Subject: Two-plane X-ray system for heart laboratories

We equip cardiac catheter laboratories and want our own biplane angiography C-arm system: two X-ray planes that view one point together, a patient table and six monitors. One injection of contrast then gives two views, which spares children and weak kidneys. We expect to sell 120 a year.

The frontal plane must rotate 100° each way and spin at 45°/s. The lateral plane must reach a true lateral and swing 80° from it. Both need ±40° of cranial and caudal angulation, and source-to-image distances from 960 to 1,100 mm. Staff must be able to move either plane off the patient. Extreme positions may need another unit moved aside.

The table takes a 250 kg patient plus 500 N of resuscitation. It floats 1 m lengthwise and 150 mm to each side, tilts 15° each way, comes down to 880 mm and rises 250 mm from its lowest. Its top may absorb no more than 1.6 mm of aluminium. It needs 25 x 10 mm accessory rails.

Our rooms have M12 ceiling channels at 2,960 mm, good for 1,600 kg in all; fixed parts up there must stay within 7 x 4 m. Floors take M16 anchors. The whole system, without cabinets, must stay under 3,000 kg. Drives run on 230 V or less. High-voltage cables are 16 mm thick with 40 mm plugs, and must be replaceable. Tubes weigh 48 kg, collimators 17 kg, detectors 13 kg; the 18-inch monitors are VESA 100, 7 kg each.

IEC 60601-1 and 60601-2-43 apply. In a power cut nothing may drop, and the patient must come clear by hand. Contact with a moving imaging unit must stop it. Everything gets wiped with disinfectant.

The mechanics should cost us €80,000, without imaging units and cabinets. Our suppliers cover plastics, composites, forging, foundry work, sheet and plate, extrusion, machining, gears, tube work and electronics.

**Design reasoning**

**Two arms round one point**

Both beams must cross at one isocentre, so I place the units around that point. It lies 1,065 mm above the floor. The table's surface runs from 789 to 1,069 mm, so the point can sit anywhere from the patient's back to about 280 mm above it.

The ceiling load decides who hangs and who stands. I budget 850 kg for a hanging lateral plane, 300 kg for the monitors and 310 kg for the ceiling rails of both, 1,460 kg together. Hanging the frontal plane too adds about 550 kg of arm and 300 kg of carriage, which makes 2,310 kg against the 1,600 allowed. Two floor stands would put one beside the table, where the operator works. So the frontal plane stands on the floor at the head end and the lateral plane hangs.

The arcs nest by radius. The frontal arc with its belt stays within 1,178 mm, the lateral drum's cover begins at 1,283, and its outer arc runs from 1,590 to 1,710. The ceiling rails' underside is at 1,795.

**A frontal arm that has to miss the floor**

At full travel the table's head end lies 980 mm past the isocentre, so the frontal arc needs a deep throat: 1,047 mm to its lining. A plain circular C with the arc's outer radius of 1,170 mm would run 105 mm below the floor. I stop the arc at 198° and carry the tube on a cast arm that cuts inward, which gives a G.

The arc slides in a sleeve for angulation. It spans 107° and moves ±45°, so only 17° of the sleeve always has track in it. Six rollers per flank fill that part. A longer arc would give a longer roller base, but its lower end already passes the floor by only about 8 mm.

I estimate 6 to 8 kN on the end roller. A plain 40 x 20 steel roller on aluminium at 6 kN gives about 530 MPa of contact pressure, and 6063-T6 yields near 215. The rollers therefore run on hardened 8 mm wires of 100Cr6. Machining true seats along such arcs is expensive, and the cost aim rules it out. The arcs are extrusions, rolled and aged, and a gauge holds the wires true while 1.5 mm of resin sets round them.

The sleeve is two sand castings in A356, closed into a box by inner webs, nine ties and seven dowels. At 120 a year a pattern pays and a die doesn't.

Rotation uses a crossed-roller ring. About 550 kg at 0.7 m loads it with 3.8 kN m, or 7 kN on the worst of twelve M10 screws. A 1 kW servo through 70:1 and 78/18 teeth gives 826 N m continuously, twice that at peak, and 59°/s at 3,000 rpm. I estimate a need of 1,000 N m while accelerating. At 826 N m the tooth force is 5.3 kN, about 210 MPa at the pinion's root; the peak doubles both, against a yield near 650 for 42CrMo4. The softer C45 wheel's pitting life has to be worked out. Angulation has a toothed belt on the arc's back: 34 N m x 30.9 = 1,060 N m, against an estimated 900.

The same ring also carries the column, the lateral drum, the table and the monitors. Five of one size suit the cost aim. The table loads its ring most: 6.5 kN m puts 12 kN on the worst screw, against 27 kN of proof load for a countersunk M10 of grade 8.8. The column turns ±90° to clear the head end.

**Unbalanced arcs overhead**

One lateral arc with a vertical pivot above it would be simpler. But with the beam swung 45° from vertical, 40° of pivoting tilts it only 27° toward the head (sin 45° x sin 40° = 0.45). I let the outer arc run through the carriage and hang the pivot under it, with a second arc below. The pivot's axis then stays square to the beam at every swing.

The hanging parts lie off centre: 550 kg x 9.81 x about 0.7 m = 3.8 kN m. A counterweight at 1.65 m would weigh 235 kg and take the ceiling load to 1,695 kg, so I drive the imbalance instead. A 750 W servo gives 172 N m x 27 = 4.6 kN m through a belt. A broken belt must not drop the arm, so two spring-set wedge catches grip the arc itself. Each holds 3 kN at a radius of 1.67 m, or 5 kN m.

The outer arc weighs about 140 kg in aluminium; the same section in steel would be about 410. The carriage travels 3,000 mm and parks the plane beyond the head end. Rolling and starting 850 kg needs about 0.4 kN, and its belt gives 0.84.

Each detector moves on two profile rails and a ball screw. The frontal slide carries about 26 kg, or 255 N, against 360 N from its 100 W servo.

**A patient at the end of a plank**

A pedestal under the patient would block the tube, so it stands 1,640 mm toward the foot end and the top cantilevers. The absorption limit calls for a bought carbon sandwich, rated at 1.4 mm of aluminium. Its steel side beams begin 150 mm footward of the isocentre even with the top fully forward.

From bottom to top come the pivot, lift, tilt, cross float and long float. The load moment at the ring stays within 6.5 kN m, so ribs lead it from the S355 mast into the base.

- **Lift:** even if all 450 kg of table rose with the load, the jack would need 7.4 kN. It has 12.
- **Tilt:** with the top fully out, I put the patient's mass 1.41 m from the trunnions and resuscitation at 1.81 m. With the top's own weight that is 4.6 kN m. The 35 kN actuator at its shortest lever, 149 mm, gives 5.2.
- **Long float:** at 17° the patient and about 95 kg of top pull 1.0 kN. A second pinion on the rack has a spring brake: 4 N m x 10 / 16 mm = 2.5 kN.

In a power cut a knob opens the float's clutch, and near level a cam lifts the holding brake. The patient can then be drawn out by hand, but a tilted top can't run away, nor be drawn out. The cross float is always level, so its brake is free without current.

**Six screens, plugs and skins**

The monitors hang on a bridge with a trolley, and are pushed by hand. Their frame weighs about 90 kg, or 0.9 kN on a self-locking 2.5 kN hoist. The bridge's rails lie outside the lateral carriage's rails.

A 40 mm plug can't turn a corner inside a hose. The hose elbows therefore split at the hose's axis, and their 62 x 50 mm slot passes the second plug beside the first cable. At 480 sets a year they are investment-cast. A spring balancer pays out 1,300 mm so that the ceiling hose follows the drum.

Most covers are vacuum-formed ABS, which suits 120 to 240 a year. The tube covers are about 280 mm deep and 264 wide, which forming would thin badly, so they are moulded. Conductive paint inside the tube covers and detector caps makes them collision electrodes. The G's lining also senses touch.

**Building it**

Floor plates and rails are set out from one isocentre mark. The table is built upward first. The column, hub and sleeve go up, then the arc is fed in and its rollers are set. The carriage rolls in from the rail's end with the outer arc already in it, and then takes the inner one. The bridge comes last. Cables are laid into the open elbows before their caps go on. Each monitor comes out forward by itself, and a belt can be changed with its clamps off.

**Against the brief**

- Frontal rotation: met, ±120° with the lateral plane parked. Spin: 55°/s by drive rating, to be tested.
- Lateral swing: met, 90°, with the frontal stand aside. Angulation: met, ±45° on both, the lateral with the table drawn back. Change 3 below leaves the frontal 40° one way.
- Source-to-image distance: met, 865 to 1,230 mm frontal and 875 to 1,300 lateral, the lateral's whole range with the table lowered.
- Planes off the patient: met, but the frontal stand has its whole swivel only once the lateral plane is parked.
- Patient load: covered by the drives above; structural proof to be tested. The top is rated for 250 kg, and its maker must confirm the 500 N besides.
- Table: met, with 1,200 mm (1,030 after change 4) and ±180 mm of float, ±17° of tilt, 789 mm lowest and 280 mm of rise. Full tilt needs the top raised and drawn toward the foot, and the monitors aside.
- Top absorption: met by its rating, 1.4 mm. Accessory rails: met, 25 x 10 mm.
- Ceiling area: met, 6.07 x 3.42 m with the bridge. Ceiling load: 1,460 kg, a budget with some reserve in each unit. Total mass: estimated at 2,700 kg without those reserves. Neither is shown to be met: the ceiling's margin is only 140 kg, and the changes below add mass. Both have to be summed from the parts, then weighed.
- Fixings, monitor mounts and drive voltage: met in kind, with M12 and M16, VESA 100 and 230 V. The table pulls about 9 kN on its worst anchor, which the floor must be shown to bear.
- Cable replacement: to be tested. In the lateral arc's 48 mm ports a 40 mm plug passes only once the leads beside it are drawn out, in one port a 14 mm oil hose among them. That hose needs a port of its own.
- Power-cut behaviour: missed while the top is tilted; otherwise to be tested.
- Stopping on contact: missed on the frontal arm's back, sleeve and slide covers, and on the lateral's leg, drum, arcs and detector housing, until change 3; otherwise to be tested.
- Standards and resistance to disinfectant: to be tested. The bare 100Cr6 wires would rust, so they must become hardened stainless steel.
- Cost: not costed, so the €80,000 isn't shown until suppliers have quoted. Rolled extrusions, resin-bedded wires, sand castings, formed covers and the repeated ring serve it.

Some weak spots remain. The short roller base lets the frontal beam sag an estimated 4 to 5 mm at 90° of rotation, which has to be measured and calibrated. The 8 mm over the floor demands a level site. With the table lowest and fully forward, its tip passes the upright G's lining by about 20 mm. Lateral angulation has 470 N m continuously against an estimated 500 at worst; its peak of 940 covers starting, but long holding relies on the brake, and the motor's heating in repeated moves has to be worked out.

Besides the oil hose's own port and the stainless wires, four changes come next. None is in the model below yet, and each holds up its release:

1. The tilt actuator needs a hand crank that levels the top without power and holds the load while the brakes are lifted. Its effort has to be worked out.
2. The frontal arc hangs on its belt alone, so it needs two wedge catches that grip it between them, like the lateral's: each holds 3 kN x 1.13 m = 3.4 kN m. The rollers leave them no room, so the sleeve must grow upward over the 5° of track, or 98 mm, that change 3 keeps within reach; its clearance to the lateral plane has to be checked.
3. The frontal arm can crush a foot on the floor. Its downward travel must end at 40°, and a contact strip on its back must stop it; the stopping distance has to be tested. The sleeve, the slide covers and the lateral's leg, drum, arcs and detector housing are just as bare, and need such strips too.
4. The table's tip can crush a hand against the lining. Its forward float must end 170 mm sooner, which leaves a gap of about 135 mm to the upright G. Angulating the arm upward closes that gap, so a touch on the lining must stop the float too.

design.py (build123d, millimetres) builds the pieces and their assembly, and ends with product, the parts list, where each made piece names the folder of its shop programs. Its other words: bodies: what moves as one, the first standing still; joins: how the copies of a body hold; joints: a tree, each at 0 in the pose drawn; stops: copies that meet at the end of a range; loops: pins that close a linkage; couples: gears, screws, belts and cables; cables: drawn only; order: each copy with the way it comes from, and how far; show: about six seconds of the product at work; stands: false if it is held, hung or bolted down; mounted: what a wall, door or bench holds; slings: cloth or cord fast to two bodies; carries: the load of its use; yearly: how many are made in a year; spec: the ratings, loads, sizes and flows of such a product; drives: what moves each axis; tools: tool points with their payload; tolerances: datums, sizes and fits that matter, by piece. Part 1 of 7:

FILE: design.py
"""Biplane angiography system: floor stand with G-arm, ceiling carriage with double arc, tilting table, six-monitor suspension."""

import math
from collections import defaultdict
from contextlib import contextmanager
from functools import cache
from typing import NamedTuple

from build123d import *


ISO, CEILING, FOCUS = 1065, 2960, 765
WALL = 4  # plastic covers
SMALL_PORT_D, LARGE_PORT_D = 14, 25  # holes for grommets
SEAT = 2  # slewing rings and profile rails stand so deep in seats that are milled after welding
SHIM_T = 1.5  # a pack of shims as drawn; it is made up at assembly, and takes out the scatter of plate and welds
EDGE_BREAK = 0.3  # on cut edges that a hand meets
SEAM = 0.5  # each half of a split cover stands back so far from the middle
CAST_SEAM = (2, 1.5)

FRONT_LAO, FRONT_CRANIAL, FRONT_SID = 18, 20, 1215
SIDE_LAO, SIDE_ANGLE, SIDE_SID = 71, 28, 1225
FRONT_SIDS, SIDE_SIDS, FRONT_LAOS, SIDE_LAOS, ANGULATION, PARKING = (865, 1230), (875, 1300), (-120, 120), (0, 90), 45, 90
CARRIAGE_TRAVEL, BRIDGE_TRAVEL, TROLLEY_TRAVEL = (-2280, 720), (-2140, 1160), (-1680, 1320)
PIVOT, LIFT, TILT, CROSS, FLOAT = (-90, 180), (-110, 170), 17, 180, (-800, 400)
MONITOR_TURN, MONITOR_SWIVEL, MONITOR_LIFT = -19, 175, (-240, 80)  # fully raised, the monitors pass under the shield's socket

# Slewing rings and their gears
RING_BORE, RING_RACE, RING_D, RING_H, RING_STEP, RING_ROLLER = 160, 226, 295, 40, 5, 8
RING_INNER_R, RING_OUTER_R, RING_SCREWS, RING_SEAT = 91, 135, 12, 16
MODULE, WHEEL_TEETH, PINION_TEETH, WHEEL_T, WHEEL_BORE, BACKLASH = 4, 78, 18, 20, 200, 0.08
MESH = MODULE * (WHEEL_TEETH + PINION_TEETH) / 2
STACK, CARRIER_T, CABLE_WAY = RING_H + WHEEL_T, 25, 140
PINION_HUB, PINION_FACE, PILOT_D = (12, 36), (36, 58), 82
TOOLING_D = 7  # holes that hold a plate down while its seat is milled
LOCK_D, LOCK_BORE, LOCK_STROKE, LOCK_TAPER = 15, 25, 12, 0.1

# Track rollers, grooves, belts and buffers
ROLLER_D, ROLLER_GAP, GROOVE_DEPTH, GROOVE_BELOW, WIRE_D, WIRE_IN, PLAY = 40, 5, 22, 43, 8, 10, 0.04
GROOVE_SLACK, ECCENTRIC, RUNNING_STRIP = 0.5, 0.2, (20, 1.5)  # the slack outlasts an extrusion's tolerance; the arcs' rollers take it up
BELT_T, CLAMP_L, CLAMP_T, CLAMP_SQUEEZE, BUFFER_D, SLIM_BUFFER_D, BUFFER_H = 4.5, 40, 3.5, 0.3, 25, 15, 30
WIRE_BED = 1.5  # resin behind and beside each running wire: more than a rolled arc is out of true
LIMIT_GAP, OVERRUN = 2, 0.25  # a limit switch lets go so many degrees past the range

# Floor stand, about its own axis
STAND_X, FLOOR_T, FLOOR_D, SKIRT_D, SKIRT_H = -1435, 20, 690, 740, 70
FOOT_Z = FLOOR_T + STACK
HEAD_FACE, COLUMN_HALF, COLUMN_SIDE_T = -55, 100, 40
COLUMN_SIDE = [(-250, FOOT_Z + CARRIER_T, 0), (240, FOOT_Z + CARRIER_T, 0), (230, 200), (110, 460), (HEAD_FACE - 3, 760), (HEAD_FACE - 3, 1135), (-240, 1135), (-250, 1000)]
COLUMN_ROWS = [  # height, back, seam, front, half width, fullness
    (50, -374, 162, 356, 296, 2.25), (160, -366, 140, 338, 276, 2.5), (260, -346, 105, 308, 244, 2.9), (380, -308, 45, 256, 212, 3.5),
    (480, -285, -5, 198, 194, 4.1), (640, -285, -68, 100, 182, 4.7), (780, -285, -95, 50, 180, 5), (ISO, -285, -98, 50, 180, 5)]
HUB_D, HUB_BORE, HUB_PILOT, HUB_TAPER = 296, 150, 6, (12, 45)
HUB_X = (STAND_X + HEAD_FACE + STACK, -1283)

# Sleeve and G-arm, about the isocentre; angles count from the table's foot over the top
G_R, G_HALF, G_ANGLES = (1056, 1170), 85, (91, 198)
SLEEVE_R, SLEEVE_HALF, SLEEVE_ANGLES, SLEEVE_TAIL, SLEEVE_WALL, CHEEK_T = (1098, 1278), 128, (135, 198), 209, 12, 18
SLEEVE_WEB, SLEEVE_WEBS = (1182, 1190), ((SLEEVE_ANGLES[0], 138.6), (150.4, 189.5))  # it shuts the sleeve to a box from the rollers to the hub, but for the belt's loop: at 90 degrees the beam sags 4 to 5
SLEEVE_TIES, SLEEVE_TIE_R, WEB_TIES, WEB_TIE_R, WEB_DOWELS = (137.5, 154, 163.5, 200, 206), 1232, (151.4, 159.8, 167, 188.6), 1196, (152.5, 160.9, 165.9)
TIE_DOWELS, DOWEL_BOSS_D, DOWEL_WAY, DOWEL_LAND, PLUG_THREAD = (138.6, 155.1, 162.4, 201.1), 18, 10.2, 28, 11  # drill, reamer and dowel reach the joint through the far half
SLEEVE_PORT_R, SLEEVE_SEAM_R, KEY_WAY = 1217, 1114, 22
HUB_PAD_T, HUB_PAD_HALF, HUB_PAD_DEPTH = 38, 145, 90
G_PULLEY_D, G_PULLEY_ANGLE, G_BELT_Y, G_MOTOR_Y = 76, sum(G_ANGLES) / 2, (20, 70), 125
G_BELT_OVER = 10  # the belt and its clamps run on past the arc's ends, so that the buffers stop the arm before a clamp meets an idler
SLEEVE_ROLLERS = [G_PULLEY_ANGLE + 2.3 * (k - 2.5) for k in range(6)]
ARM_WALL, ARM_END, LID_T, STOCK = 10, 30, 8, 3

# Tube and collimator: the beam runs along z, and the arm ends at SOURCE_X
SOURCE_X, SOURCE_Z, SOURCE_RIM, SOURCE_HALF, CRADLE_T = -300, (-965, -770), -740, 131, 12
TUBE_Z, TUBE_D, CONE_TOP = -870, 226, -490
PLUG_WAY, LEAD_WAY = 46, 24  # holes that pass a high-voltage plug of 40, and the other leads with their plugs

# Detector and its slide: z is the beam, x stands on the bed
CAP_H, CAP_HALF, CAP_CHIN, CAP_FACE, IMAGE_DEPTH, DETECTOR_T = 160, 145, 222, 112, 65, 12
BED_T, BED_HALF, GUIDE_Y, SLIDE_L, SLIDE_T, SCREW_X = 15, 82, 48, 190, 12, -45
RAM_W, RAM_H, BRACKET_T, SLIDE_LEAD = 150, 100, 20, 5
FRONT_BED = (-230, 435)

# Lateral stand, about the isocentre: x points away from the operator, y toward the floor stand
OUTER_R, OUTER_HALF, OUTER_ANGLES = (1590, 1710), 105, (-6, 121)
INNER_R, INNER_HALF, INNER_ANGLES, INNER_WALL = (1335, 1470), 100, (6, 121), 14
CARRIAGE_ROLLERS, SIDE_PULLEY_D, SIDE_PULLEY_ANGLE = (88, 91, 115, 118), 127, 110
CARRIAGE_X, CARRIAGE_HALF, CARRIAGE_TOP, CARRIAGE_DRAFT, KEEL_R = (-880, 246), 345, 1788, 2.6, (1603, 1700)
SADDLE_Z, SADDLE_D, DRUM_D, DRUM_Z = 1560, 300, 640, (1283, 1408, 1565)
SIDE_BED, HOUSING_X, HOUSING_Z, HOUSING_HALF = (815, -30), (800, 1560), (-165, -55, 165), 116

# Ceiling rails: the faces that carry the grooves, and the ends
RAIL_W, RAIL_H, RAIL_GROOVE = 110, 100, 60
SIDE_RAIL_Y, SIDE_RAIL_X = (-810, 150), (-2630, 1670)
MONITOR_RAIL_Y, MONITOR_RAIL_X = (-1170, 660), (-2560, 3440)

# Table, about its pivot
TABLE_X, TABLE_BASE, PLINTH, SHROUD, COLLAR = 1640, (60, 80), (-362, 362, 212, 92), (-440, 425, 272, 120), (-380, 400, 250, 100)
PLINTH_Z, SHROUD_Z, SHROUD_SLOPE, RIM_T, BAND_T, COLLAR_Z, FOLDS = (4, 375), (205, 680), 15, 20, 1.5, 685, 5
MAST_X, MAST_HALF, MAST_TOP, LIFT_HALF, FRAME_T, JACK_X, NUT_Z = (-260, -160), 100, 590, 125, 20, -95, 330
TRUNNION, ROD_EYE, CASE_EYE, PIN_D, BUSH_D, BUSH_L = (-310, 690), (-10, 690), (260, 300), 20, 25, 22
DECK_Z, CROSS_RAIL_X, CROSS_RAIL_L = (740, 755), (-174, 192), 530
BEAM_X, BEAM_Y, BEAM_Z, TOP_TIP, TOP_HALF, TOP_T, PAD_T = (-690, 1095), (193, 245), (813, 870), -1820, 250, 25, 4
SIDE_BAR, SIDE_BAR_Y, SIDE_BAR_Z, SIDE_BAR_X = (10, 25), 265, 858, (-670, 1075)  # standard accessory rail 25 x 10
MAST_WALL, MAST_CORNER, RIB_T, LIFT_LOW, RIM_EDGE, BELLOWS_T, FOLD_DEPTHS = 12.5, 19, 16, 205, 12, 1, (4.5, 42)
MAST_MITRE = 6  # its top falls toward the foot end, clear of the tilted deck at the lowest lift
JACK_LEAD, JACK_RATIO, FOOT_SWITCH = 5, 8, (960, -330)
MODULES = (("Geometry module", 170), ("Touch module", 385), ("Imaging module", 540))

# Monitor suspension
BRIDGE_X, BRIDGE_Y, BRIDGE_Z, BRIDGE_GAP, BRIDGE_W, TROLLEY_Y = 1895, (-1420, 1960), (2740, 2850), 110, 60, 450
POST_HALF, POST_Z, MONITOR, MONITOR_Z, HANDRAIL = 65, (1680, 2640), (410, 350), (1655, 2007), (690, 1410, 2170, 25)

X, Y, Z = Vector(1, 0, 0), Vector(0, 1, 0), Vector(0, 0, 1)
WHITE, GREY, DARK, BLACK = "#cfcec8 paint", "#85878a paint", "#606265 paint", "#1c1c1e paint"
WHITE_SHELL, GREY_SHELL, TAN = "#cfcec8 plastic", "#85878a plastic", "#e9c38b plastic"
STEEL, STRONG, PLATE, PROFILE, CASTING = "mild steel S235", "structural steel S355", "aluminium 6061-T6", "aluminium 6063-T6", "aluminium A356"


# ---------------------------------------------------------------- features

def sin(angle):
    return math.sin(math.radians(angle))


def cos(angle):
    return math.cos(math.radians(angle))


def tan(angle):
    return math.tan(math.radians(angle))


def xyz(v):
    return [round(c, 4) + 0 for c in Vector(v)]


def polar(r, angle):
    return r * cos(angle), r * sin(angle)


def on_arc(r, angle, y=0):
    return Vector(r * cos(angle), y, r * sin(angle))


def radial(angle):
    """The section of an arc at that angle: x is the radius, y the width, z the way of rising angles."""
    return Plane((0, 0, 0), on_arc(1, angle), on_arc(1, angle + 90))


def facing(point, out, x=None):
    return Location(Plane(origin=Vector(point), x_dir=x, z_dir=Vector(out)))


def across(axis, level):
    """The sketch plane square to an axis; its coordinates are (y, z), (x, z) or (x, y)."""
    return {"x": Plane.YZ.offset(level), "y": Plane.XZ.offset(-level), "z": Plane.XY.offset(level)}[axis]


def four(u, v):
    return [(-u, -v), (u, -v), (u, v), (-u, v)]


def rect(u0, u1, v0, v1):
    return [(u0, v0), (u1, v0), (u1, v1), (u0, v1)]


def both(half):
    """An outline from its half on the positive side of its second coordinate."""
    return [*half, *[(u, -v, *r) for u, v, *r in reversed(half)]]


def outline(corners, r=0):
    """A polygon with round corners; a third number is that corner's own radius."""
    with BuildSketch() as s:
        Polygon(*[c[:2] for c in corners], align=None)
        for u, v, *own in corners:
            if radius := own[0] if own else r:
                fillet(s.vertices().sort_by_distance((u, v, 0))[0], radius)
    return s.sketch


def slab(axis, a, b, shape, r=0, mode=Mode.ADD):
    """Extrudes a sketch or a list of corners along an axis from a to b."""
    sketch = outline(shape, r) if isinstance(shape, list) else shape
    extrude(across(axis, min(a, b)) * sketch, abs(b - a), dir={"x": X, "y": Y, "z": Z}[axis], mode=mode)


def prism(axis, a, b, corners, r=0):
    """The body of an opening, which the router follows too."""
    return Solid.extrude((across(axis, a) * outline(corners, r)).face(), {"x": X, "y": Y, "z": Z}[axis] * (b - a))


def puck(axis, a, b, d, centre=(0, 0)):
    return Solid.make_cylinder(d / 2, b - a, Plane(across(axis, b if axis == "y" else a).location * Pos(centre)))


def block(x0, x1, y0, y1, z0, z1, mode=Mode.ADD):
    with Locations(((x0 + x1) / 2, (y0 + y1) / 2, (z0 + z1) / 2)):
        Box(abs(x1 - x0), abs(y1 - y0), abs(z1 - z0), mode=mode)


def rod(axis, a, b, d, *centres, mode=Mode.ADD):
    with Locations(*[Location(across(axis, (a + b) / 2)) * Pos(c) for c in centres or [(0, 0)]]):
        Cylinder(d / 2, abs(b - a), mode=mode)


def bore(axis, a, b, d, *centres):
    rod(axis, a, b, d, *centres, mode=Mode.SUBTRACT)


def turned(corners, r=0, mode=Mode.ADD):
    """Revolves (radius, z) corners about z."""
    revolve(Plane.XZ * outline(corners, r), Axis.Z, mode=mode)


def sector(shape, start, end, r=0, mode=Mode.ADD):
    """Revolves a (radius, y) section about the isocentre."""
    sketch = outline(shape, r) if isinstance(shape, list) else shape
    revolve(radial(start) * sketch, Axis((0, 0, 0), -Y), end - start, mode=mode)


def boss(place, d, height, draft=3):
    """A drafted boss, d across at its free end, which lies at place."""
    with Locations(place):
        Cone(d / 2 + height * tan(draft), d / 2, height, align=(Align.CENTER, Align.CENTER, Align.MAX))


def swollen(core, r):
    """The core grown by r all round, which rounds its edges."""
    with BuildPart() as p:
        add(core)
        offset(amount=r, kind=Kind.ARC)
    return p.part


def dome(plane, size, corner, height, draft, edge, wall, past=20):
    """The body of a tray with its rim on the plane, less the wall; it runs on past the rim."""
    grow = past * tan(draft) - wall / cos(draft)
    with BuildPart() as p:
        with BuildSketch(plane.offset(-past)):
            Circle(size[0] / 2 + grow) if corner is None else RectangleRounded(size[0] + 2 * grow, size[1] + 2 * grow, corner + grow)
        extrude(amount=past + height - wall, taper=draft)
        fillet(p.edges().group_by(Axis(plane.origin, plane.z_dir))[-1], edge - wall)
    return p.part


def shell(body, rim):
    """A cover of even wall from its body, cut off at the rim's plane."""
    add(body(0))
    add(body(WALL), mode=Mode.SUBTRACT)
    split(bisect_by=rim)


def gear(teeth, turn=0, module=MODULE):
    """Involute teeth at 20 degrees, the first on x."""
    pitch = module * teeth / 2
    base, root, tip = pitch * cos(20), pitch - 1.25 * module, pitch + module
    involute = lambda r: math.degrees(math.sqrt(max((r / base) ** 2 - 1, 0)) - math.acos(min(base / r, 1)))
    half = lambda r: 90 / teeth - math.degrees(BACKLASH / pitch) / 2 + involute(pitch) - involute(r)
    foot = root + 0.46 * module  # the hob's tip rounds the root
    low = max(base, foot)
    radii = [low + (tip - low) * (k / 4) ** 1.5 for k in range(5)]
    edges = []
    for k in range(teeth):
        mid, step, fill = turn + 360 * k / teeth, 360 / teeth, half(low) + math.degrees((foot - root) * 0.95 / root)
        for side in (-1, 1):
            edges.append(Edge.make_spline([Vector(polar(r, mid + side * half(r))) for r in radii]))
            if low > foot:
                edges.append(Edge.make_line(polar(foot, mid + side * half(low)), polar(low, mid + side * half(low))))
            edges.append(Edge.make_tangent_arc(Vector(polar(root, mid + side * fill)), Vector(polar(1, mid + side * (fill - 90))), Vector(polar(foot, mid + side * half(low)))))
        edges.append(Edge.make_three_point_arc(*[polar(tip, mid + side * half(tip)) for side in (-1, 0, 1)]))
        edges.append(Edge.make_three_point_arc(polar(root, mid + fill), polar(root, mid + step / 2), polar(root, mid + step - fill)))
    return Face(Wire(edges))


# ---------------------------------------------------------------- screws and their holes; all screws and studs are set with medium thread locker

CAP, FLUSH, BUTTON, GRUB, DOWEL = "ISO4762", "ISO10642", "ISO7380", "ISO4026", "ISO2338"
SCREW_NAMES = {CAP: "Cap screw", FLUSH: "Countersunk screw", BUTTON: "Button screw", GRUB: "Set screw"}
PITCH = {3: 0.5, 4: 0.7, 5: 0.8, 6: 1, 8: 1.25, 10: 1.5, 12: 1.75, 16: 2}
CLEARANCE = {3: 3.4, 4: 4.5, 5: 5.5, 6: 6.6, 8: 9, 10: 11, 12: 13.5, 16: 17.5}
COVER, COVER_SIZES = "Cover screw", {5: (10, 6, 8, 6.6), 6: (13, 8, 10, 8.5)}  # head, shoulder, length of thread, hole
DOWN = (Align.CENTER, Align.CENTER, Align.MAX)


class Screws(NamedTuple):
    """Equal screws or studs: each bears at its place, points to -z and clamps grip."""
    kind: str
    d: int
    length: float
    grip: float
    places: tuple

    @property
    def name(self):
        return f"{SCREW_NAMES.get(self.kind, COVER)} M{self.d}x{self.length:g}" if self.kind in (*SCREW_NAMES, COVER) else self.kind

    def on(self, *frames):
        return self._replace(places=tuple(frame * place for frame in frames for place in self.places))

    def threads(self, more=2):
        """The tapped holes of a bought unit that takes these screws."""
        return [{"male": False, "d": self.d, "pitch": PITCH[self.d], "from": xyz((p * Pos(0, 0, -self.grip)).position), "to": xyz((p * Pos(0, 0, -self.length - more)).position)} for p in self.places]


def screws(kind, d, length, grip, out, points):
    """out is the way that the heads face, or a function of the point."""
    return Screws(kind, d, length, grip, tuple(facing(p, out(Vector(p)) if callable(out) else out) for p in points))


def outward(point):
    return Y if point.Y > 0 else -Y


def rollers(out, points):
    return screws("Track roller", 16, 20, 0, out, points)


BUFFERS = {"Buffer": (BUFFER_D, BUFFER_H, 8, 10), "Slim buffer": (SLIM_BUFFER_D, BUFFER_H, 8, 10), "Stop pin": (BUFFER_D, BUFFER_H, 16, 18), "Long stop pin": (BUFFER_D, 44, 16, 15)}


def buffers(out, points, kind="Buffer"):
    return screws(kind, *BUFFERS[kind][2:], 0, out, points)


def cover_screws(d, grip, out, points):
    """Their shoulders seat on metal, so the plastic isn't squeezed."""
    return screws(COVER, d, grip + COVER_SIZES[d][2], grip, out, points)


def spacers(length, out, points, d=6):
    return screws(f"Spacer M{d}x{length}", d, 1.5 * d, 0, out, points)


def pillars(length, out, points):
    """Stout posts on an M10 stud, which take a push on a tall cover."""
    return screws(f"Pillar M10x{length}", 10, 15, 0, out, points)


def on_spacers(posts, grip=WALL, plastic=True):
    """The screws that hold a cover or board on these spacers."""
    head, d = [(0, 0, float(posts.kind.rpartition("x")[2]) + grip)], min(posts.d, 6)
    return (cover_screws(d, grip, Z, head) if plastic else screws(BUTTON, d, 2 * d, grip, Z, head)).on(*posts.places)


def passes(*sets, more=0):
    """Clearance holes; those of a long row are wider by more."""
    for s in sets:
        with Locations(*[p * Pos(0, 0, 2) for p in s.places]):
            Cylinder((COVER_SIZES[s.d][3] if s.kind == COVER else CLEARANCE[s.d] + more) / 2, s.grip + 4, align=DOWN, mode=Mode.SUBTRACT)
        if s.kind == FLUSH:
            with Locations(*s.places):
                Cone(s.d / 4, 1.12 * s.d, 0.87 * s.d, align=DOWN, mode=Mode.SUBTRACT)


def taps(*sets):
    """Blind tapped holes; the core hole runs on below the thread."""
    for s in sets:
        pitch = PITCH[s.d]
        thread, core = s.length + 1.5 * pitch + 0.2, round(s.d - pitch, 1) / 2
        with BuildPart() as hole:
            turned([(0, 1), (s.d / 2, 1), (s.d / 2, -thread), (core, -thread), (core, -thread - 2 * pitch), (0, -thread - 2 * pitch - core / tan(59))])
        with Locations(*s.places):
            add(hole.part, mode=Mode.SUBTRACT)


def taps_through(*sets, more=16):
    for s in sets:
        with Locations(*[p * Pos(0, 0, 1) for p in s.places]):
            Cylinder(s.d / 2, s.length + more + 1, align=DOWN, mode=Mode.SUBTRACT)


class Dowels(NamedTuple):
    """Pins in reamed holes; each place is a pin's lower end."""
    d: int
    length: int
    places: tuple

    @property
    def name(self):
        return f"Dowel {self.d}x{self.length}"

    def on(self, *frames):
        return self._replace(places=tuple(frame * place for frame in frames for place in self.places))


def dowels(d, length, out, points, sunk):
    """Each reaches so far below its point."""
    return Dowels(d, length, tuple(place * Pos(0, 0, -sunk) for place in screws(DOWEL, d, length, 0, out, points).places))


def reams(*sets):
    """Dowel holes; a blind one ends in the drill's point, clear of the pin."""
    for s in sets:
        r, point = s.d / 2, s.d / 2 / tan(59)
        with BuildPart() as hole:
            turned([(0, -2 - point), (r, -2), (r, s.length + 2), (0, s.length + 2 + point)])
        with Locations(*s.places):
            add(hole.part, mode=Mode.SUBTRACT)


def tapped(*sets):
    """The threads of a bought unit."""
    taps_through(*sets, more=2)


# ---------------------------------------------------------------- the list of pieces

PIECES = {}


def made(name, material, finish, **more):
    PIECES[name] = {"folder": name.lower().replace(" ", "_").replace("-", "_"), "material": material, "finish": finish, **more}
    return cache


def bought(name, what, grams, finish="steel", material="steel", **more):
    PIECES[name] = {"bought": what, "grams": grams, "finish": finish, "material": material, **more}
    return cache


def stud(d, length, pitch=None, start=0):
    return {"male": True, "d": d, "pitch": pitch or PITCH[d], "from": (0, 0, -start), "to": (0, 0, -length)}


# ---------------------------------------------------------------- standard parts

@cache
def make_screw(kind, d, length):
    head = {CAP: {3: 5.5, 4: 7, 5: 8.5, 6: 10, 8: 13, 10: 16, 12: 18}, BUTTON: {3: 5.7, 4: 7.6, 5: 9.5, 6: 10.5, 8: 14}}
    tip = [(d / 2, 0.5 - length), (d / 2 - 0.5, -length), (0, -length)]
    top = {CAP: d, BUTTON: 0.55 * d}.get(kind, 0)
    with BuildPart() as p:
        if kind == CAP:
            r = head[kind][d] / 2
            turned([(0, top), (0.9 * r, top), (r, 0.9 * top), (r, 0), (d / 2, 0), *tip])
        elif kind == BUTTON:
            r = head[kind][d] / 2
            turned([(0, top), (0.42 * r, top), (0.9 * r, 0.4 * top), (r, 0.15 * top), (r, 0), (d / 2, 0), *tip])
        else:
            turned([(0, 0), *([(1.12 * d, 0), (d / 2, -0.62 * d)] if kind == FLUSH else [(d / 2, 0)]), *tip])
        with BuildSketch(Plane.XY.offset(top)):
            RegularPolygon((0.46 if kind == CAP else 0.3) * d, 6)
        extrude(amount=-0.35 * d, mode=Mode.SUBTRACT)
    return p.part


@cache
def make_cover_screw(d, length):
    head, shoulder, thread, _ = COVER_SIZES[d]
    with BuildPart() as p:
        turned([(0, 2.5), (head / 2, 2.5, 1.5), (head / 2, 0), (shoulder / 2, 0), (shoulder / 2, thread - length), (d / 2, thread - length), (d / 2, 0.5 - length), (d / 2 - 0.5, -length), (0, -length)])
        with BuildSketch(Plane.XY.offset(2.5)):
            RegularPolygon(0.3 * d, 6)
        extrude(amount=-2, mode=Mode.SUBTRACT)
    return p.part


@cache
def make_dowel(d, length):
    r = d / 2 + 0.006
    with BuildPart() as p:
        turned([(0, 0), (r - 0.4, 0), (r, 1.5), (r, length - 1.5), (r - 0.4, length), (0, length)])
    return p.part


@cache
def make_spacer(d, length):
    with BuildPart() as p:
        with BuildSketch():
            RegularPolygon(d, 6)
        extrude(amount=length)
        rod("z", -1.5 * d, 0, d)
        bore("z", length - 2.6 * d, length, d)
    return p.part


@cache
def make_pillar(length):
    with BuildPart() as p:
        with BuildSketch():
            RegularPolygon(10, 6)
        extrude(amount=length - 3)
        rod("z", -15, 0, 10)
        rod("z", length - 3, length, 12)
        bore("z", length - 2.6 * 6, length, 6)
    return p.part


ECCENTRIC_STUD = "blind-hole eccentric: a bush that is set by its hexagon and then locked by its centre screw M16"


def eccentric_stud(length, across_corners, height):
    turned([(0, -length), (7, -length), (8, 1 - length), (8, 0), (0, 0)])
    slab("z", 0, height, [polar(across_corners / 2, 60 * k) for k in range(6)])


@bought("Track roller", f"combined track roller 40 x 20, full complement, with adjustable side roller, sealed, on a {ECCENTRIC_STUD}", 260, threads=[stud(16, 20)])
def make_track_roller():
    reach, r = ROLLER_GAP + GROOVE_DEPTH - PLAY, ROLLER_D / 2
    with BuildPart() as p:
        eccentric_stud(20, 31, ROLLER_GAP)
        turned([(0, ROLLER_GAP), (r - 1, ROLLER_GAP), (r, ROLLER_GAP + 1), (r, reach - 3), (r - 1, reach - 2), (9, reach - 2), (9, reach), (0, reach)])
    return p.part


def groove(level, strip=0):
    """The lower and upper face of an extruded groove, in which a roller's weight keeps it down."""
    return level - ROLLER_D / 2 - PLAY - strip, level + ROLLER_D / 2 + GROOVE_SLACK


@bought("Wire roller", f"profile track roller 42 x 20 for 8 mm wire, full complement, sealed, with side setting, on a {ECCENTRIC_STUD}", 270, threads=[stud(16, 20)])
def make_wire_roller():
    reach, r = ROLLER_GAP + GROOVE_DEPTH - 2, ROLLER_D / 2 + 1.2
    with BuildPart() as p:
        eccentric_stud(20, 31, ROLLER_GAP)
        turned([(0, ROLLER_GAP), (r - 1, ROLLER_GAP), (r, ROLLER_GAP + 1), (r, reach - 1), (r - 1, reach), (0, reach)])
        with Locations((0, 0, ROLLER_GAP + WIRE_IN)):
            Torus(ROLLER_D / 2 + 0.525 * WIRE_D, 0.525 * WIRE_D, mode=Mode.SUBTRACT)
    return p.part


def threaded_plug(d):
    with BuildPart() as p:
        rod("z", -8, 0, d)
        block(3 - d / 2, d / 2 - 3, -0.8, 0.8, -2, 0, Mode.SUBTRACT)
    return p.part


@bought("Blanking plug", "threaded blanking plug M16", 2, GREY_SHELL, "PA6", threads=[stud(16, 8)])
def make_blanking_plug():
    return threaded_plug(16)


@bought("Dowel plug", "threaded blanking plug M12", 1, GREY_SHELL, "PA6", threads=[stud(12, 8)])
def make_dowel_plug():
    """It is set flush, with thread locker."""
    return threaded_plug(12)


def shim_pack(inside, outside):
    with BuildPart() as p:
        turned(rect(inside / 2 + 0.05, outside / 2, 0, SHIM_T))
    return p.part


@bought("Roller shim", f"pack of shim rings DIN 988 16 x 22, made up at assembly from 0.1 to {2 * SHIM_T:g} thick", 2)
def make_roller_shim():
    return shim_pack(16, 22)


@bought("Pivot shim", f"pack of shim rings DIN 988 {PIN_D} x 28, made up at assembly from 0.1 to {2 * SHIM_T:g} thick", 4)
def make_pivot_shim():
    return shim_pack(PIN_D, 28)


for name, (d, height, thread, length) in BUFFERS.items():
    bought(name, f"stop buffer {d} x {height}, polyurethane on a steel core, stud M{thread}", 4 * thread, "black plastic", threads=[stud(thread, length)])


@cache
def make_buffer(kind):
    d, height, thread, length = BUFFERS[kind]
    with BuildPart() as p:
        turned([(0, -length), (thread / 2, -length), (thread / 2, 0), (d / 2, 0), (d / 2, height, 2), (0, height)])
    return p.part


GROOVE_BUFFERS, GROOVE_BUFFER_T = {"Groove buffer": 27, "Long groove buffer": 50}, 20
for name, length in GROOVE_BUFFERS.items():
    bought(name, f"polyurethane buffer block 36 x {GROOVE_BUFFER_T} x {length}", round(0.85 * length), "black rubber", "TPU")


@cache
def make_groove_buffer(name):
    with BuildPart() as p:
        slab("z", 0, GROOVE_BUFFERS[name], four(18, GROOVE_BUFFER_T / 2), 2)
    return p.part


def threaded_body(d, reach, tail):
    """It is screwed in from z = 0, and locked by its nut."""
    rod("z", -reach, tail, d)
    slab("z", 0, 4, [polar(0.8 * d, 60 * k) for k in range(6)])


LIMIT_SWITCH_L = 63


def limit_switch(name, r, angle, y, flank):
    """It is screwed in at y, and looks at the flank of an arc."""
    reach = abs(y) - flank - LIMIT_GAP
    bought(name, "inductive limit switch M12 x 1, 4 mm on all metals, 24 V PNP, with lock nut and plug", 40, threads=[stud(12, reach, 1)])
    return screws(name, 12, reach, 0, outward, [on_arc(r, angle, y)])


@cache
def make_limit_switch(reach):
    with BuildPart() as p:
        threaded_body(12, reach, LIMIT_SWITCH_L - reach)
    return p.part


def limit_marks(r, angles, y):
    """Pockets in an arc's flank. The switch lets go over them, just past each end of the range."""
    with Locations(*[facing(on_arc(r, a + way * OVERRUN, y), outward(Y * y)) for a, way in zip(angles, (-1, 1))]):
        Cylinder(6.5, 5, align=DOWN, mode=Mode.SUBTRACT)


def drag_brakes(out, points):
    return screws("Drag brake", 16, 25, 0, out, points)


@bought("Drag brake", "spring plunger M16 with friction pad, 60 N, with lock nut", 45, threads=[stud(16, 20)])
def make_drag_brake():
    with BuildPart() as p:
        threaded_body(16, 20, 12)
        rod("z", -20 - ROLLER_GAP - 0.02, -20, 10)
    return p.part


EARTH_SCREW, EARTH_END = screws(CAP, 6, 12, 1, Z, [(0, 0, 1)]), Vector(24, 0, 3.5)


@bought("Earth lug", "ring terminal M6 for 6 mm2, with serrated face", 3, "steel", "copper")
def make_earth_lug():
    with BuildPart() as p:
        slab("z", 0, 1, [(-6, -6, 5), (14, -6), (14, 6), (-6, 6, 5)], 2)
        rod("x", 11, EARTH_END.X, 2 * EARTH_END.Z - 0.4, (0, EARTH_END.Z))
        passes(EARTH_SCREW)
    return p.part


# ---------------------------------------------------------------- collision and position sensors

SENSOR_UNIT = (30, 15, 16)
SENSOR_SCREWS = screws(CAP, 4, 25, SENSOR_UNIT[2], Z, [(x, 0, SENSOR_UNIT[2]) for x in (-24, 24)])


@bought("Collision sensor", "capacitive proximity and touch sensor 24 V 1 W, for two foil or painted electrodes, with driven guard, contact-mat input and two self-testing outputs", 45, "black plastic", "ABS")
def make_collision_sensor():
    with BuildPart() as p:
        slab("z", 0, SENSOR_UNIT[2], four(*SENSOR_UNIT[:2]), 3)
        passes(SENSOR_SCREWS)
    return p.part


READ_HEAD, TAPE = (20, 6, 34), (10, 1)


def read_head_screws(plate):
    return screws(FLUSH, 4, plate + 10, plate, -Z, [(x, 0, -plate) for x in (-14, 14)])


@bought("Read head", "absolute magnetic read head 24 V, for a coded tape at 1 mm", 40, "black plastic", "PA6", threads=read_head_screws(0).threads())
def make_read_head():
    with BuildPart() as p:
        slab("z", 0, READ_HEAD[2], four(*READ_HEAD[:2]), 2)
        tapped(read_head_screws(0))
    return p.part


# ---------------------------------------------------------------- cable chains: each lies on its side in a tray, and its links aren't drawn

TRAY_W, TRAY_H, TRAY_T, CHAIN_LINES, CHAIN_MID = 140, 25, 4, (22, 122), 11
CHAIN_SCREWS = screws(CAP, 5, 8, 4, Z, [(x, 36, 4) for x in (-12, 12)])


def chain_posts(length):
    return spacers(length, Z, [(at.position.X, at.position.Y, -length) for at in CHAIN_SCREWS.places], 5)


@bought("Chain end", "end bracket of an energy chain 26 x 22, with strain relief", 20, "black plastic", "PA6")
def make_chain_end():
    with BuildPart() as p:
        slab("z", 0, CHAIN_SCREWS.grip, rect(-20, 20, 0, 44), 3)
        block(-20, 20, -13, 13, 0, 2 * CHAIN_MID)
        block(-21, 21, -10, 10, 3, 2 * CHAIN_MID - 3, Mode.SUBTRACT)
        passes(CHAIN_SCREWS)
    return p.part


def chain_tray(span, width=TRAY_W):
    """An angle along x: its heel is the origin, and its floor lies toward +y."""
    slab("x", *span, [(0, 0), (width, 0), (width, TRAY_T), (TRAY_T, TRAY_T), (TRAY_T, TRAY_H), (0, TRAY_H)])


TRAY_ROOM = 1.3  # a tray's row of screws is over 3 m long


def tray_screws(span):
    return screws(BUTTON, 5, 12, TRAY_T, Y, [(span[0] + 50 + (span[1] - span[0] - 100) * k / 6, TRAY_T, 15) for k in range(7)])


def in_tray(x, line=CHAIN_LINES[0], lift=0):
    return Pos(x, line, TRAY_T + lift)


# ---------------------------------------------------------------- swivels: z = 0 is the carrier plate's face

def ring_points(r, z):
    return [(*polar(r, 360 * (k + 0.5) / RING_SCREWS), z) for k in range(RING_SCREWS)]


def inner_screws(plate, kind=CAP):
    return screws(kind, 10, plate + 20, plate - SEAT, -Z, ring_points(RING_INNER_R, -plate))


def outer_screws(wheel):
    return screws(CAP, 10, 40 + wheel, RING_H - RING_SEAT + (wheel or SEAT), -Z, ring_points(RING_OUTER_R, RING_SEAT))


SLEWING_RING = f"crossed-roller slewing ring {RING_BORE} x {RING_D} x {RING_H + 2 * SEAT}, sealed, with ground centring diameters"
RING_SEATS = (RING_BORE / 2 - 2, RING_RACE / 2), (RING_RACE / 2 - 2, RING_D / 2)


@cache
def ring_seat(outer=False):
    """The groove that carries and centres the inner or the outer ring."""
    with BuildPart() as p:
        turned(rect(*RING_SEATS[outer], *((RING_H, RING_H + SEAT) if outer else (-SEAT, 0))))
    return p.part


def raceway(play):
    """The outer half of the row of crossed rollers, which is drawn with the inner ring."""
    r, z = RING_RACE / 2 + play, RING_H / 2
    return [(r, z - RING_ROLLER), (r + RING_ROLLER, z), (r, z + RING_ROLLER)]


@bought("Ring inner", SLEWING_RING, 5000, threads=inner_screws(SEAT).threads(5))
def make_ring_inner():
    with BuildPart() as p:
        r = (RING_RACE - PLAY) / 2
        turned([(RING_BORE / 2, -SEAT), (r - 0.5, -SEAT), (r, 0.5 - SEAT), *raceway(-PLAY / 2), (r, RING_H - RING_STEP), (RING_BORE / 2, RING_H - RING_STEP)])
        taps_through(inner_screws(SEAT), more=5)
    return p.part


@bought("Ring outer", SLEWING_RING, 6800)
def make_ring_outer():
    with BuildPart() as p:
        race, r, top = RING_RACE / 2 + 1.5 * PLAY, (RING_D - PLAY) / 2, RING_H + SEAT
        turned([(r, RING_STEP), (race, RING_STEP), *raceway(1.5 * PLAY), (race, top), (r - 0.5, top), (r, top - 0.5)])
        passes(outer_screws(0))
        bore("z", 0, RING_SEAT, 17.5, *[c[:2] for c in ring_points(RING_OUTER_R, 0)])
    return p.part


@made("Ring wheel", "steel C45", "blackened steel")
def make_ring_wheel():
    with BuildPart() as p:
        slab("z", RING_H, STACK, gear(WHEEL_TEETH))
        bore("z", RING_H, STACK, WHEEL_BORE)
        bore("z", RING_H, RING_H + SEAT, RING_D)
        passes(outer_screws(WHEEL_T))
    return p.part


class Shaft(NamedTuple):
    """With its key to DIN 6885."""
    d: int
    key: int
    key_top: float
    pinion: str
    hub: int

    @property
    def pinion_screw(self):
        length = (self.hub - self.d) // 2
        return screws(GRUB, 6, length, 0, -X, [(-self.d / 2 + 0.02 - length, 0, sum(PINION_HUB) / 2)])


SMALL_SHAFT, LARGE_SHAFT = Shaft(25, 8, 15.5, "Pinion", 50), Shaft(40, 12, 23, "Rotation pinion", 60)


def keyed_bore(z0, z1, shaft=SMALL_SHAFT):
    bore("z", z0, z1, shaft.d)
    block(0, shaft.key_top + 0.3, -shaft.key / 2, shaft.key / 2, z0, z1, Mode.SUBTRACT)


def pinion(shaft):
    r = shaft.hub / 2
    with BuildPart() as p:
        slab("z", *PINION_FACE, gear(PINION_TEETH))
        turned([(0, PINION_HUB[0]), (r - 1, PINION_HUB[0]), (r, PINION_HUB[0] + 1), (r, PINION_HUB[1]), (0, PINION_HUB[1])])
        keyed_bore(PINION_HUB[0], PINION_FACE[1], shaft)
        taps_through(shaft.pinion_screw, more=3)
    return p.part


@made("Pinion", "alloy steel 42CrMo4", "blackened steel")
def make_pinion():
    return pinion(SMALL_SHAFT)


@made("Rotation pinion", "alloy steel 42CrMo4", "blackened steel")
def make_rotation_pinion():
    return pinion(LARGE_SHAFT)


LOCK_SCREWS, BOLT_D = screws(CAP, 5, 20, 6, Z, [(x, 0, 6) for x in (-24, 24)]), LOCK_D + 1


def locking_bolt(case, bolt, height):
    what = f"solenoid locking bolt 24 V 12 W, {height - FLOOR_T} mm reach, {LOCK_STROKE} mm stroke, ground taper tip, 6 kN across, shot by its spring and drawn by current or by hand"
    bought(case, what, 250 + 2 * height, BLACK)
    bought(bolt, what, 2 * height)


@cache
def make_lock_case(height):
    """Its flange lies so high above the floor."""
    with BuildPart() as p:
        slab("z", 0, 6, four(31, 16), 6)
        turned([(0, 70), (17, 70, 3), (17, 0), (LOCK_BORE / 2 - 0.02, 0), (LOCK_BORE / 2 - 0.02, FLOOR_T + 3 - height), (0, FLOOR_T + 3 - height)])
        bore("z", -height, 18, BOLT_D)
        bore("z", 18, 32 + LOCK_STROKE, 22)
        passes(LOCK_SCREWS)
    return p.part


@cache
def make_lock_bolt(height):
    """Its taper wedges in a reamed hole of the floor plate, and leaves no play."""
    r, plate, reach = BOLT_D / 2 - 0.015, FLOOR_T - height, LOCK_STROKE - 2
    with BuildPart() as p:
        turned([(0, plate - reach), (LOCK_D / 2 - reach * LOCK_TAPER, plate - reach, 1), (r, plate + (r - LOCK_D / 2) / LOCK_TAPER), (r, 20), (10.95, 20), (10.95, 32), (0, 32)])
    return p.part


# ---------------------------------------------------------------- right-angle servo gearmotors: z = 0 is the flange, the motor lies toward -x

class Gearmotor(NamedTuple):
    name: str
    watts: int
    ratio: int
    flange: int
    motor: int
    motor_length: int
    shaft: int
    grams: int
    pilot_play: float = 0.6
    output: Shaft = SMALL_SHAFT

    @property
    def torque(self):
        """At the output, in N m: 3,000 rpm and 90% efficiency."""
        return self.watts / 314 * self.ratio * 0.9

    @property
    def body(self):
        return self.flange - 24

    @property
    def plug(self):
        return Vector(-self.body / 2 - self.motor_length, 0, -12 - 0.58 * self.body)

    def screws(self, plate=20):
        return screws(CAP, 8, 30 if plate >= 20 else 25, 12, -Z, [(*c, -12) for c in four(self.flange / 2 - 11, self.flange / 2 - 11)])

    def seat(self, place, plate=20):
        """Cuts its pilot hole and threads in a plate."""
        with Locations(place * Pos(0, 0, plate / 2)):
            Cylinder(PILOT_D / 2, plate, mode=Mode.SUBTRACT)
        taps_through(self.screws(plate).on(place))


SWIVEL_SHAFT = CARRIER_T + PINION_FACE[1] - 2
ROTATION_MOTOR = Gearmotor("Rotation", 1000, 70, 140, 86, 210, SWIVEL_SHAFT, 14500, PLAY, LARGE_SHAFT)
SWIVEL_MOTOR = Gearmotor("Swivel", 200, 200, 110, 60, 140, SWIVEL_SHAFT, 6200, PLAY)
G_MOTOR = Gearmotor("Angulation", 400, 30, 110, 60, 165, G_MOTOR_Y - G_BELT_Y[0], 6400)
ARC_MOTOR = Gearmotor("Arc", 750, 80, 110, 72, 190, 85, 8200)
TRAVEL_MOTOR = Gearmotor("Travel", 200, 70, 110, 60, 140, 77, 6000)
for unit in (ROTATION_MOTOR, SWIVEL_MOTOR, G_MOTOR, ARC_MOTOR, TRAVEL_MOTOR):
    what = f"servo gearmotor {unit.watts} W 230 V, bevel planetary {unit.ratio}:1, {unit.output.d} mm shaft in taper rollers, with 24 V spring brake and absolute encoder"
    bought(f"{unit.name} gearmotor", what, unit.grams, BLACK)
    bought(f"{unit.name} shaft", what, round(0.75 * unit.output.d ** 2))


@cache
def make_gearmotor(unit):
    end, level = unit.plug.X, unit.plug.Z
    with BuildPart() as p:
        slab("z", -12, 0, four(unit.flange / 2, unit.flange / 2), 8)
        turned([(0, 0), ((PILOT_D - unit.pilot_play) / 2, 0), ((PILOT_D - unit.pilot_play) / 2, 4), (PILOT_D / 2 - 1.2, 5), (0, 5)])
        turned([(0, -12), (unit.body / 2, -12), (unit.body / 2, -12 - 1.1 * unit.body, 8), (0, -12 - 1.1 * unit.body)])
        slab("x", end + 40, -unit.body / 4, rect(-unit.motor / 2, unit.motor / 2, level - unit.motor / 2, level + unit.motor / 2), 9)  # stator and brake
        rod("x", end + 12, end + 40, unit.motor - 8, (0, level))  # encoder
        rod("x", end, end + 12, 22, (0, level))  # hybrid plug
        bore("z", -30, 5, unit.output.d + 0.04)
        passes(unit.screws())
    return p.part


@cache
def make_output_shaft(unit):
    with BuildPart() as p:
        d, key, key_top, *_ = unit.output
        turned([(0, -29.9), (d / 2 - 0.02, -29.9), (d / 2 - 0.02, unit.shaft - 1), (d / 2 - 1, unit.shaft), (0, unit.shaft)])
        block(0, key_top, PLAY - key / 2, key / 2 - PLAY, unit.shaft - 44, unit.shaft - 2)
    return p.part


# ---------------------------------------------------------------- belt drives

IDLER_SHANK, THROUGH_STUD = 18, "through stud M16, 3 mm eccentric, that is set by the hexagon socket in its end and locked by its nut"
PIECES["Idler nut"] = {"bought": "ISO4032 M16"}


class Belt(NamedTuple):
    """An open toothed belt, teeth toward its bed, clamped at both ends. Two idlers lift it round the pulley; their eccentrics tension it.
    In the pulley's frame x points to the run, and z to the idlers' seat."""
    name: str
    profile: str
    pulley: int
    idler: int
    width: int
    thick: float
    bed: float  # radius of the face that it lies on
    stand: float  # from the idlers' seat to its middle
    grams: int
    bush: int = 26  # across the corners of an idler's eccentric
    cheek: int = 0  # the idlers' studs run through so thick a wall, and are set and locked from its outside

    @property
    def tooth(self):
        """Pitch and height, to DIN 7721."""
        return {"T5": (5, 1.2), "T10": (10, 2.5)}[self.profile]

    @property
    def gaps(self):
        """The middles of the tooth gaps under one clamp."""
        return [self.tooth[0] * (k + 0.5) - CLAMP_L / 2 for k in range(CLAMP_L // self.tooth[0])]

    @property
    def centre(self):
        """The pulley's radius from the isocentre."""
        return self.bed + self.thick + self.pulley / 2

    @property
    def idler_at(self):
        reach, drop = (self.pulley + self.idler) / 2 + self.thick, (self.pulley - self.idler) / 2 - PLAY
        down = drop + (reach ** 2 - drop ** 2) / (2 * self.centre)
        return down, math.sqrt(reach ** 2 - down ** 2)

    @property
    def idlers(self):
        down, along = self.idler_at
        return screws(f"{self.name} idler", 16, self.cheek + 18 if self.cheek else 15, 0, -Z, [(down, side * along, self.stand) for side in (-1, 1)])

    @property
    def pulley_screw(self):
        return screws(GRUB, 6, 10, 0, -X, [(-SMALL_SHAFT.d / 2 + 0.02 - 10, 0, -self.width - 7)])

    @property
    def clamp_screws(self):
        grip = self.thick + CLAMP_T
        return screws(FLUSH, 5, 2 * round(grip / 2) + 8, grip, Z, [(0, side * (self.width / 2 + 6.5), grip) for side in (-1, 1)])

    def clamps(self, angles, y, count):
        """A row of clamps at each end of an arc."""
        pitch = math.degrees(CLAMP_L / self.bed)
        return [facing(on_arc(self.bed, a, y), on_arc(1, a), on_arc(1, a + 90)) for end, way in zip(angles, (1, -1)) for a in [end + way * pitch * (k + 0.5) for k in range(count)]]


def belt_set(belt):
    """The loop travels along the belt. It is drawn as a piece of its own, over an unbroken run."""
    what = f"omega belt rack set {belt.profile} x {belt.width}: open steel-cord belt, {belt.pulley} mm pulley and two idlers, each on a {THROUGH_STUD if belt.cheek else ECCENTRIC_STUD}"
    bought(f"{belt.name} belt", what, belt.grams, "black plastic", "TPU")
    bought(f"{belt.name} loop", what, 50, "black plastic", "TPU")
    bought(f"{belt.name} pulley", what, 600, "aluminium", "aluminium", threads=belt.pulley_screw.threads(0))
    bought(f"{belt.name} idler", what, 10 * belt.idler, threads=[stud(16, belt.idlers.length, start=max(belt.cheek - 2, 0))])
    bought(f"{belt.name} comb", f"slotted tooth plate for a belt {belt.profile} x {belt.width}, {len(belt.gaps)} teeth", round(0.19 * belt.tooth[1] * (belt.width + 26)), "blackened steel")
    bought(f"{belt.name} clamp", f"clamp plate for a belt {belt.profile} x {belt.width}", 30, "black plastic", "aluminium")
    return cache


@cache
def make_pulley(belt):
    """Its face runs from z = -width to 0, and its hub lies behind."""
    with BuildPart() as p:
        rod("z", -belt.width, 0, belt.pulley - 2 * PLAY)
        rod("z", -belt.width - 14, -belt.width, 46)
        keyed_bore(-belt.width - 14, 0)
        taps_through(belt.pulley_screw, more=3)
    return p.part


@cache
def make_idler(belt):
    near, far, r = belt.stand - belt.width / 2 - 1, belt.stand + belt.width / 2 + 1, belt.idler / 2
    with BuildPart() as p:
        eccentric_stud(15, belt.bush, near)
        turned([(0, near), (r, near, 0.8), (r, far, 0.8), (0, far)])
        if belt.cheek:
            end, shank = -belt.idlers.length, (IDLER_SHANK - PLAY) / 2
            turned([(0, end), (7, end), (8, end + 1), (8, 2 - belt.cheek), (shank, 3 - belt.cheek), (shank, 0), (0, 0)])
            slab("z", end, end + 8, [polar(4.6, 60 * k) for k in range(6)], mode=Mode.SUBTRACT)
    return p.part


@cache
def make_idler_nut():
    with BuildPart() as p:
        slab("z", 0, 14.8, [polar(12 / cos(30), 60 * k) for k in range(6)])
        bore("z", 0, 14.8, 16)
    return p.part

@cache
def make_belt_loop(belt):
    (down, along), r = belt.idler_at, belt.idler / 2
    meet, lift = math.degrees(math.atan2(along, down)), math.degrees(math.acos(r / (r + belt.thick))) + 4
    with BuildSketch() as s:
        with BuildLine():
            ends = []
            for layer in (0, belt.thick):
                CenterArc((0, 0), belt.pulley / 2 + layer, meet, 180 - meet)
                ends.append(CenterArc((down, along), r + belt.thick - layer, meet + 180, 180 - lift - meet) @ 1)
            Line(*ends)
            mirror(about=Plane.XZ)
        make_face()
    with BuildPart() as p:
        slab("z", -belt.width / 2, belt.width / 2, s.sketch_local)
    return p.part


def tooth_gaps(belt, clamps):
    """The belt's teeth are drawn only where they are gripped."""
    pitch, height = belt.tooth
    with Locations(*[at * Pos(x, 0, height) for at in clamps for x in belt.gaps]):
        Box(0.47 * pitch, belt.width + 2, height + 1, align=DOWN, mode=Mode.SUBTRACT)


@cache
def make_belt_comb(belt):
    """It lies under the belt, and its bars fill the gaps between the teeth."""
    pitch, height = belt.tooth
    with BuildPart() as p:
        slab("z", 0, height, four(CLAMP_L / 2 - 0.2, belt.width / 2 + 13), 2)
        with Locations(*[(x + pitch / 2, 0, height / 2) for x in (belt.gaps[0] - pitch, *belt.gaps)]):
            Box(0.55 * pitch, belt.width + 0.6, height, mode=Mode.SUBTRACT)
        passes(belt.clamp_screws)
    return p.part


@cache
def make_belt_clamp(belt):
    """It stands on the comb, and squeezes the belt's back onto the bars."""
    with BuildPart() as p:
        slab("z", belt.tooth[1], belt.thick + CLAMP_T, four(CLAMP_L / 2 - 0.2, belt.width / 2 + 13), 2)
        block(-CLAMP_L, CLAMP_L, -belt.width / 2 - 0.3, belt.width / 2 + 0.3, 0, belt.thick - CLAMP_SQUEEZE, Mode.SUBTRACT)
        passes(belt.clamp_screws)
    return p.part


# ---------------------------------------------------------------- profile rails: x stands on the bed, z runs along

class Guide(NamedTuple):
    width: int
    height: int
    top: int
    block: tuple
    holes: tuple
    d: int
    pitch: int
    ends: int = 30  # of a rail, left beyond its screws

    def rail_screws(self, length):
        count, seat = (length - self.ends) // self.pitch, self.height - self.d - 2
        return screws(CAP, self.d, 10 + 5 * self.d // 2, seat, X, [(seat, 0, length / 2 + self.pitch * (k - count / 2)) for k in range(count + 1)])

    def block_screws(self, plate):
        return screws(FLUSH, self.d, 16 if self.d == 4 else 5 * math.ceil(plate / 5) + 10, plate, X, [(self.top + plate, *c) for c in four(*self.holes)])

    def section(self, grow=0):
        half, waist = self.width / 2 + grow, self.width / 2 - 2.5 + grow
        return both([(0, half), (self.height - 11, half), (self.height - 8.5, waist), (self.height - 6.5, waist), (self.height - 4, half), (self.height + grow, half)])


SMALL_GUIDE = Guide(15, 15, 28, (34, 61), (13, 13), 4, 60)
CROSS_GUIDE = Guide(23, 22, 40, (48, 84), (17.5, 17.5), 6, 60, 60)
LIFT_GUIDE = Guide(34, 29, 55, (70, 112), (25, 25), 8, 80)


@cache
def make_guide_rail(guide, length):
    fixing = guide.rail_screws(length)
    with BuildPart() as p:
        slab("z", 0, length, guide.section())
        passes(fixing)
        bore("x", fixing.grip, guide.height, 1.85 * guide.d, *[(0, at.position.Z) for at in fixing.places])
    return p.part


@cache
def make_guide_block(guide, plate):
    width, length = guide.block
    with BuildPart() as p:
        block(5.5, guide.top, -width / 2, width / 2, -length / 2, length / 2)
        slab("z", -length, length, guide.section(PLAY), mode=Mode.SUBTRACT)
        tapped(guide.block_screws(plate))
    return p.part


# ---------------------------------------------------------------- track arcs

def track_section(radii, half, wall):
    """A box with a roller groove in each flank and two open wire seats in each groove."""
    inner, outer = radii
    track = outer - GROOVE_BELOW
    with BuildSketch() as s:
        add(outline(both([(inner, half, 14), (outer, half, 4)])))
        add(outline(both([(inner + wall, half - 18 - wall), (outer - wall, half - 18 - wall)]), 5), mode=Mode.SUBTRACT)
        with Locations((track, half), (track, -half)):
            Rectangle(ROLLER_D + 4 + 2 * ECCENTRIC, 2 * GROOVE_DEPTH, mode=Mode.SUBTRACT)
        with Locations((track, half - WIRE_IN), (track, WIRE_IN - half)):
            low, high = wire_radii(radii)
            SlotOverall(high - low + WIRE_D + 2 * WIRE_BED, WIRE_D + 2 * WIRE_BED, mode=Mode.SUBTRACT)
    return s.sketch


def wire_radii(radii):
    return [radii[1] - GROOVE_BELOW + side * (ROLLER_D / 2 + PLAY + ECCENTRIC + WIRE_D / 2) for side in (-1, 1)]


def wire_rollers(radii, half, angles):
    """As set: those at the ends bear on the outer wire, and half of all on the inner one."""
    ways = {4: (1, -1, -1, 1), 6: (1, -1, 1, -1, -1, 1)}[len(angles)]
    points = [on_arc(radii[1] - GROOVE_BELOW + way * ECCENTRIC, a, side * (half + ROLLER_GAP)) for a, way in zip(angles, ways) for side in (-1, 1)]
    return screws("Wire roller", 16, 20, 0, lambda p: -outward(p), points)


def groove_ends(radii, half, angles):
    """Where a buffer lies on a groove's floor, facing along it."""
    y = half - GROOVE_DEPTH + GROOVE_BUFFER_T / 2
    return [facing(on_arc(radii[1] - GROOVE_BELOW, a, side * y), on_arc(way, a + 90), on_arc(1, a)) for a, way in zip(angles, (1, -1)) for side in (-1, 1)]


def running_wire(r, angles):
    with BuildSketch() as s:
        with Locations((r, 0)):
            Circle(WIRE_D / 2)
    with BuildPart() as p:
        sector(s.sketch, *angles)
    return p.part


WIRE_BEDS = {f"{arc} {which} bed": (r, way, angles) for arc, radii, angles in (("G", G_R, G_ANGLES), ("Outer arc", OUTER_R, OUTER_ANGLES))
             for which, r, way in zip(("inner", "outer"), wire_radii(radii), (-1, 1))}
for name, (r, _, (start, end)) in WIRE_BEDS.items():
    bought(name, "steel-filled epoxy bedding resin, 150 MPa", round(0.045 * r * math.radians(end - start)), "#3c3e42 plastic", "epoxy resin")


@cache
def make_wire_bed(name):
    r, way, angles = WIRE_BEDS[name]
    with BuildSketch() as s:
        with Locations((r, 0)):
            Circle(WIRE_D / 2 + WIRE_BED - PLAY / 2)
            Circle(WIRE_D / 2 + PLAY / 2, mode=Mode.SUBTRACT)
        split(bisect_by=Plane((r, 0, 0), z_dir=way * X))
    with BuildPart() as p:
        sector(s.sketch, *angles)
    return p.part


END_CAP_T, NOSE_L, NOSE_EDGE = 12, 60, 12


def end_screws(radii, half):
    """About the middle of the section, facing +z."""
    depth = radii[1] - radii[0]
    return screws(FLUSH, 8, 30, END_CAP_T, Z, [(22 - depth / 2, side * (half - 24), END_CAP_T) for side in (-1, 1)])


def end_of(radii, angle, way):
    return facing(on_arc(sum(radii) / 2, angle), on_arc(way, angle + 90), on_arc(1, angle))


def end_cap(radii, half):
    """It shuts the grooves, and backs the buffers behind the limit switch."""
    depth = radii[1] - radii[0]
    with BuildPart() as p:
        slab("z", 0, END_CAP_T, both([(-depth / 2, half, 14), (depth / 2, half, 6)]))
        passes(end_screws(radii, half))
    return p.part


@cache
def arm_room(profile, half):
    """The hollow of a cast arm, open toward +y. profile(inset) is the arm's outline at its rim."""
    rim = half - LID_T + STOCK
    with BuildPart() as p:
        extrude(across("y", rim) * profile(ARM_WALL), rim + half - ARM_WALL, dir=-Y, taper=1)
        fillet(p.edges().group_by(Axis.Y)[0], 8)
    return p.part


def arm_casting(profile, half, bosses, collar=None):
    """As cast, with stock on its rim, and bosses for the lid's screws."""
    rim = half - LID_T + STOCK
    with BuildPart() as p:
        extrude(across("y", rim) * profile(0), rim + half, dir=-Y, taper=1)
        fillet([e for e in p.edges().group_by(Axis.Y)[0] if e.length > 215 or e.geom_type != GeomType.LINE], 18)
        if collar:
            extrude(across("y", rim) * collar, rim + half - 20, dir=-Y, taper=1)
        add(arm_room(profile, half), mode=Mode.SUBTRACT)
        with BuildPart(mode=Mode.PRIVATE) as stub:
            turned([(0, 0), (10, 0), (10, -36, 8), (0, -36)])
        with Locations(*[facing((x, rim, z), Y) for x, z in bosses]):
            add(stub.part)
    return p.part


# ---------------------------------------------------------------- hose elbow and handle

ELBOW_OUT, ELBOW_L, ELBOW_D, HOSE_D = 98, 135, 92, 66
PORT = (62, 50)  # a slot that passes the second high-voltage plug of 40 beside the first cable of 16
ELBOW_SCREWS, ELBOW_COUNTERBORE = screws(CAP, 8, 120, 110, Z, [(0, side * 36, 110) for side in (-1, 1)]), 14
CUFF_D, CUFF_L, MOUTH_D, ELBOW_CUFF = HOSE_D + 4, 40, 86, facing((ELBOW_L, 0, ELBOW_OUT), X, Z)
CUFF_R, SPOUT_COLLAR = CUFF_D / 2 - 0.5, (48, 82)
ELBOW_STEP, ELBOW_CAP_SCREWS = ELBOW_L - CUFF_L, screws(CAP, 5, 20, 10, Z, [(75, side * 33, ELBOW_OUT + 10) for side in (-1, 1)])
CUFF_SCREW = screws(GRUB, 6, 8, 0, X, [(CUFF_R + 8 - 0.02, 0, -CUFF_L / 2)])


@bought("Hose cuff", "split cuff for two-part corrugated conduit 66, with ribs that lie in its grooves", 20, GREY_SHELL, "PA6")
def make_hose_cuff():
    with BuildPart() as p:
        turned(rect(HOSE_D / 2, CUFF_R, -CUFF_L, 0))
    return p.part


@bought("Hose spout", "split cuff for two-part corrugated conduit 66, with ribs that lie in its grooves, a long neck and a collar", 70, GREY_SHELL, "PA6")
def make_hose_spout():
    (start, end), r = SPOUT_COLLAR, HOSE_D / 2
    with BuildPart() as p:
        turned([(r, -CUFF_L), (CUFF_R, -CUFF_L), (CUFF_R, start), (r + 4, start, 2), (r + 4, end, 2), (r, end)])
    return p.part


def hose_port(place, depth):
    with BuildSketch() as s:
        SlotOverall(*PORT)
    return place * Solid.extrude(s.face(), -Z * depth)


def elbow_passages(past=0):
    """The upright one, and the one to the mouth."""
    with BuildPart() as upright:
        add(hose_port(Pos(0, 0, ELBOW_OUT + 36), ELBOW_OUT + 36 + past))
        fillet(upright.edges().group_by(Axis.Z)[-1], 20)
    with BuildPart() as level:
        rod("x", 0, ELBOW_STEP, PORT[1] - 2, (0, ELBOW_OUT))
        rod("x", ELBOW_STEP, ELBOW_L + past, CUFF_D, (0, ELBOW_OUT))
        add(upright.part, mode=Mode.SUBTRACT)
    return [upright.part, level.part]
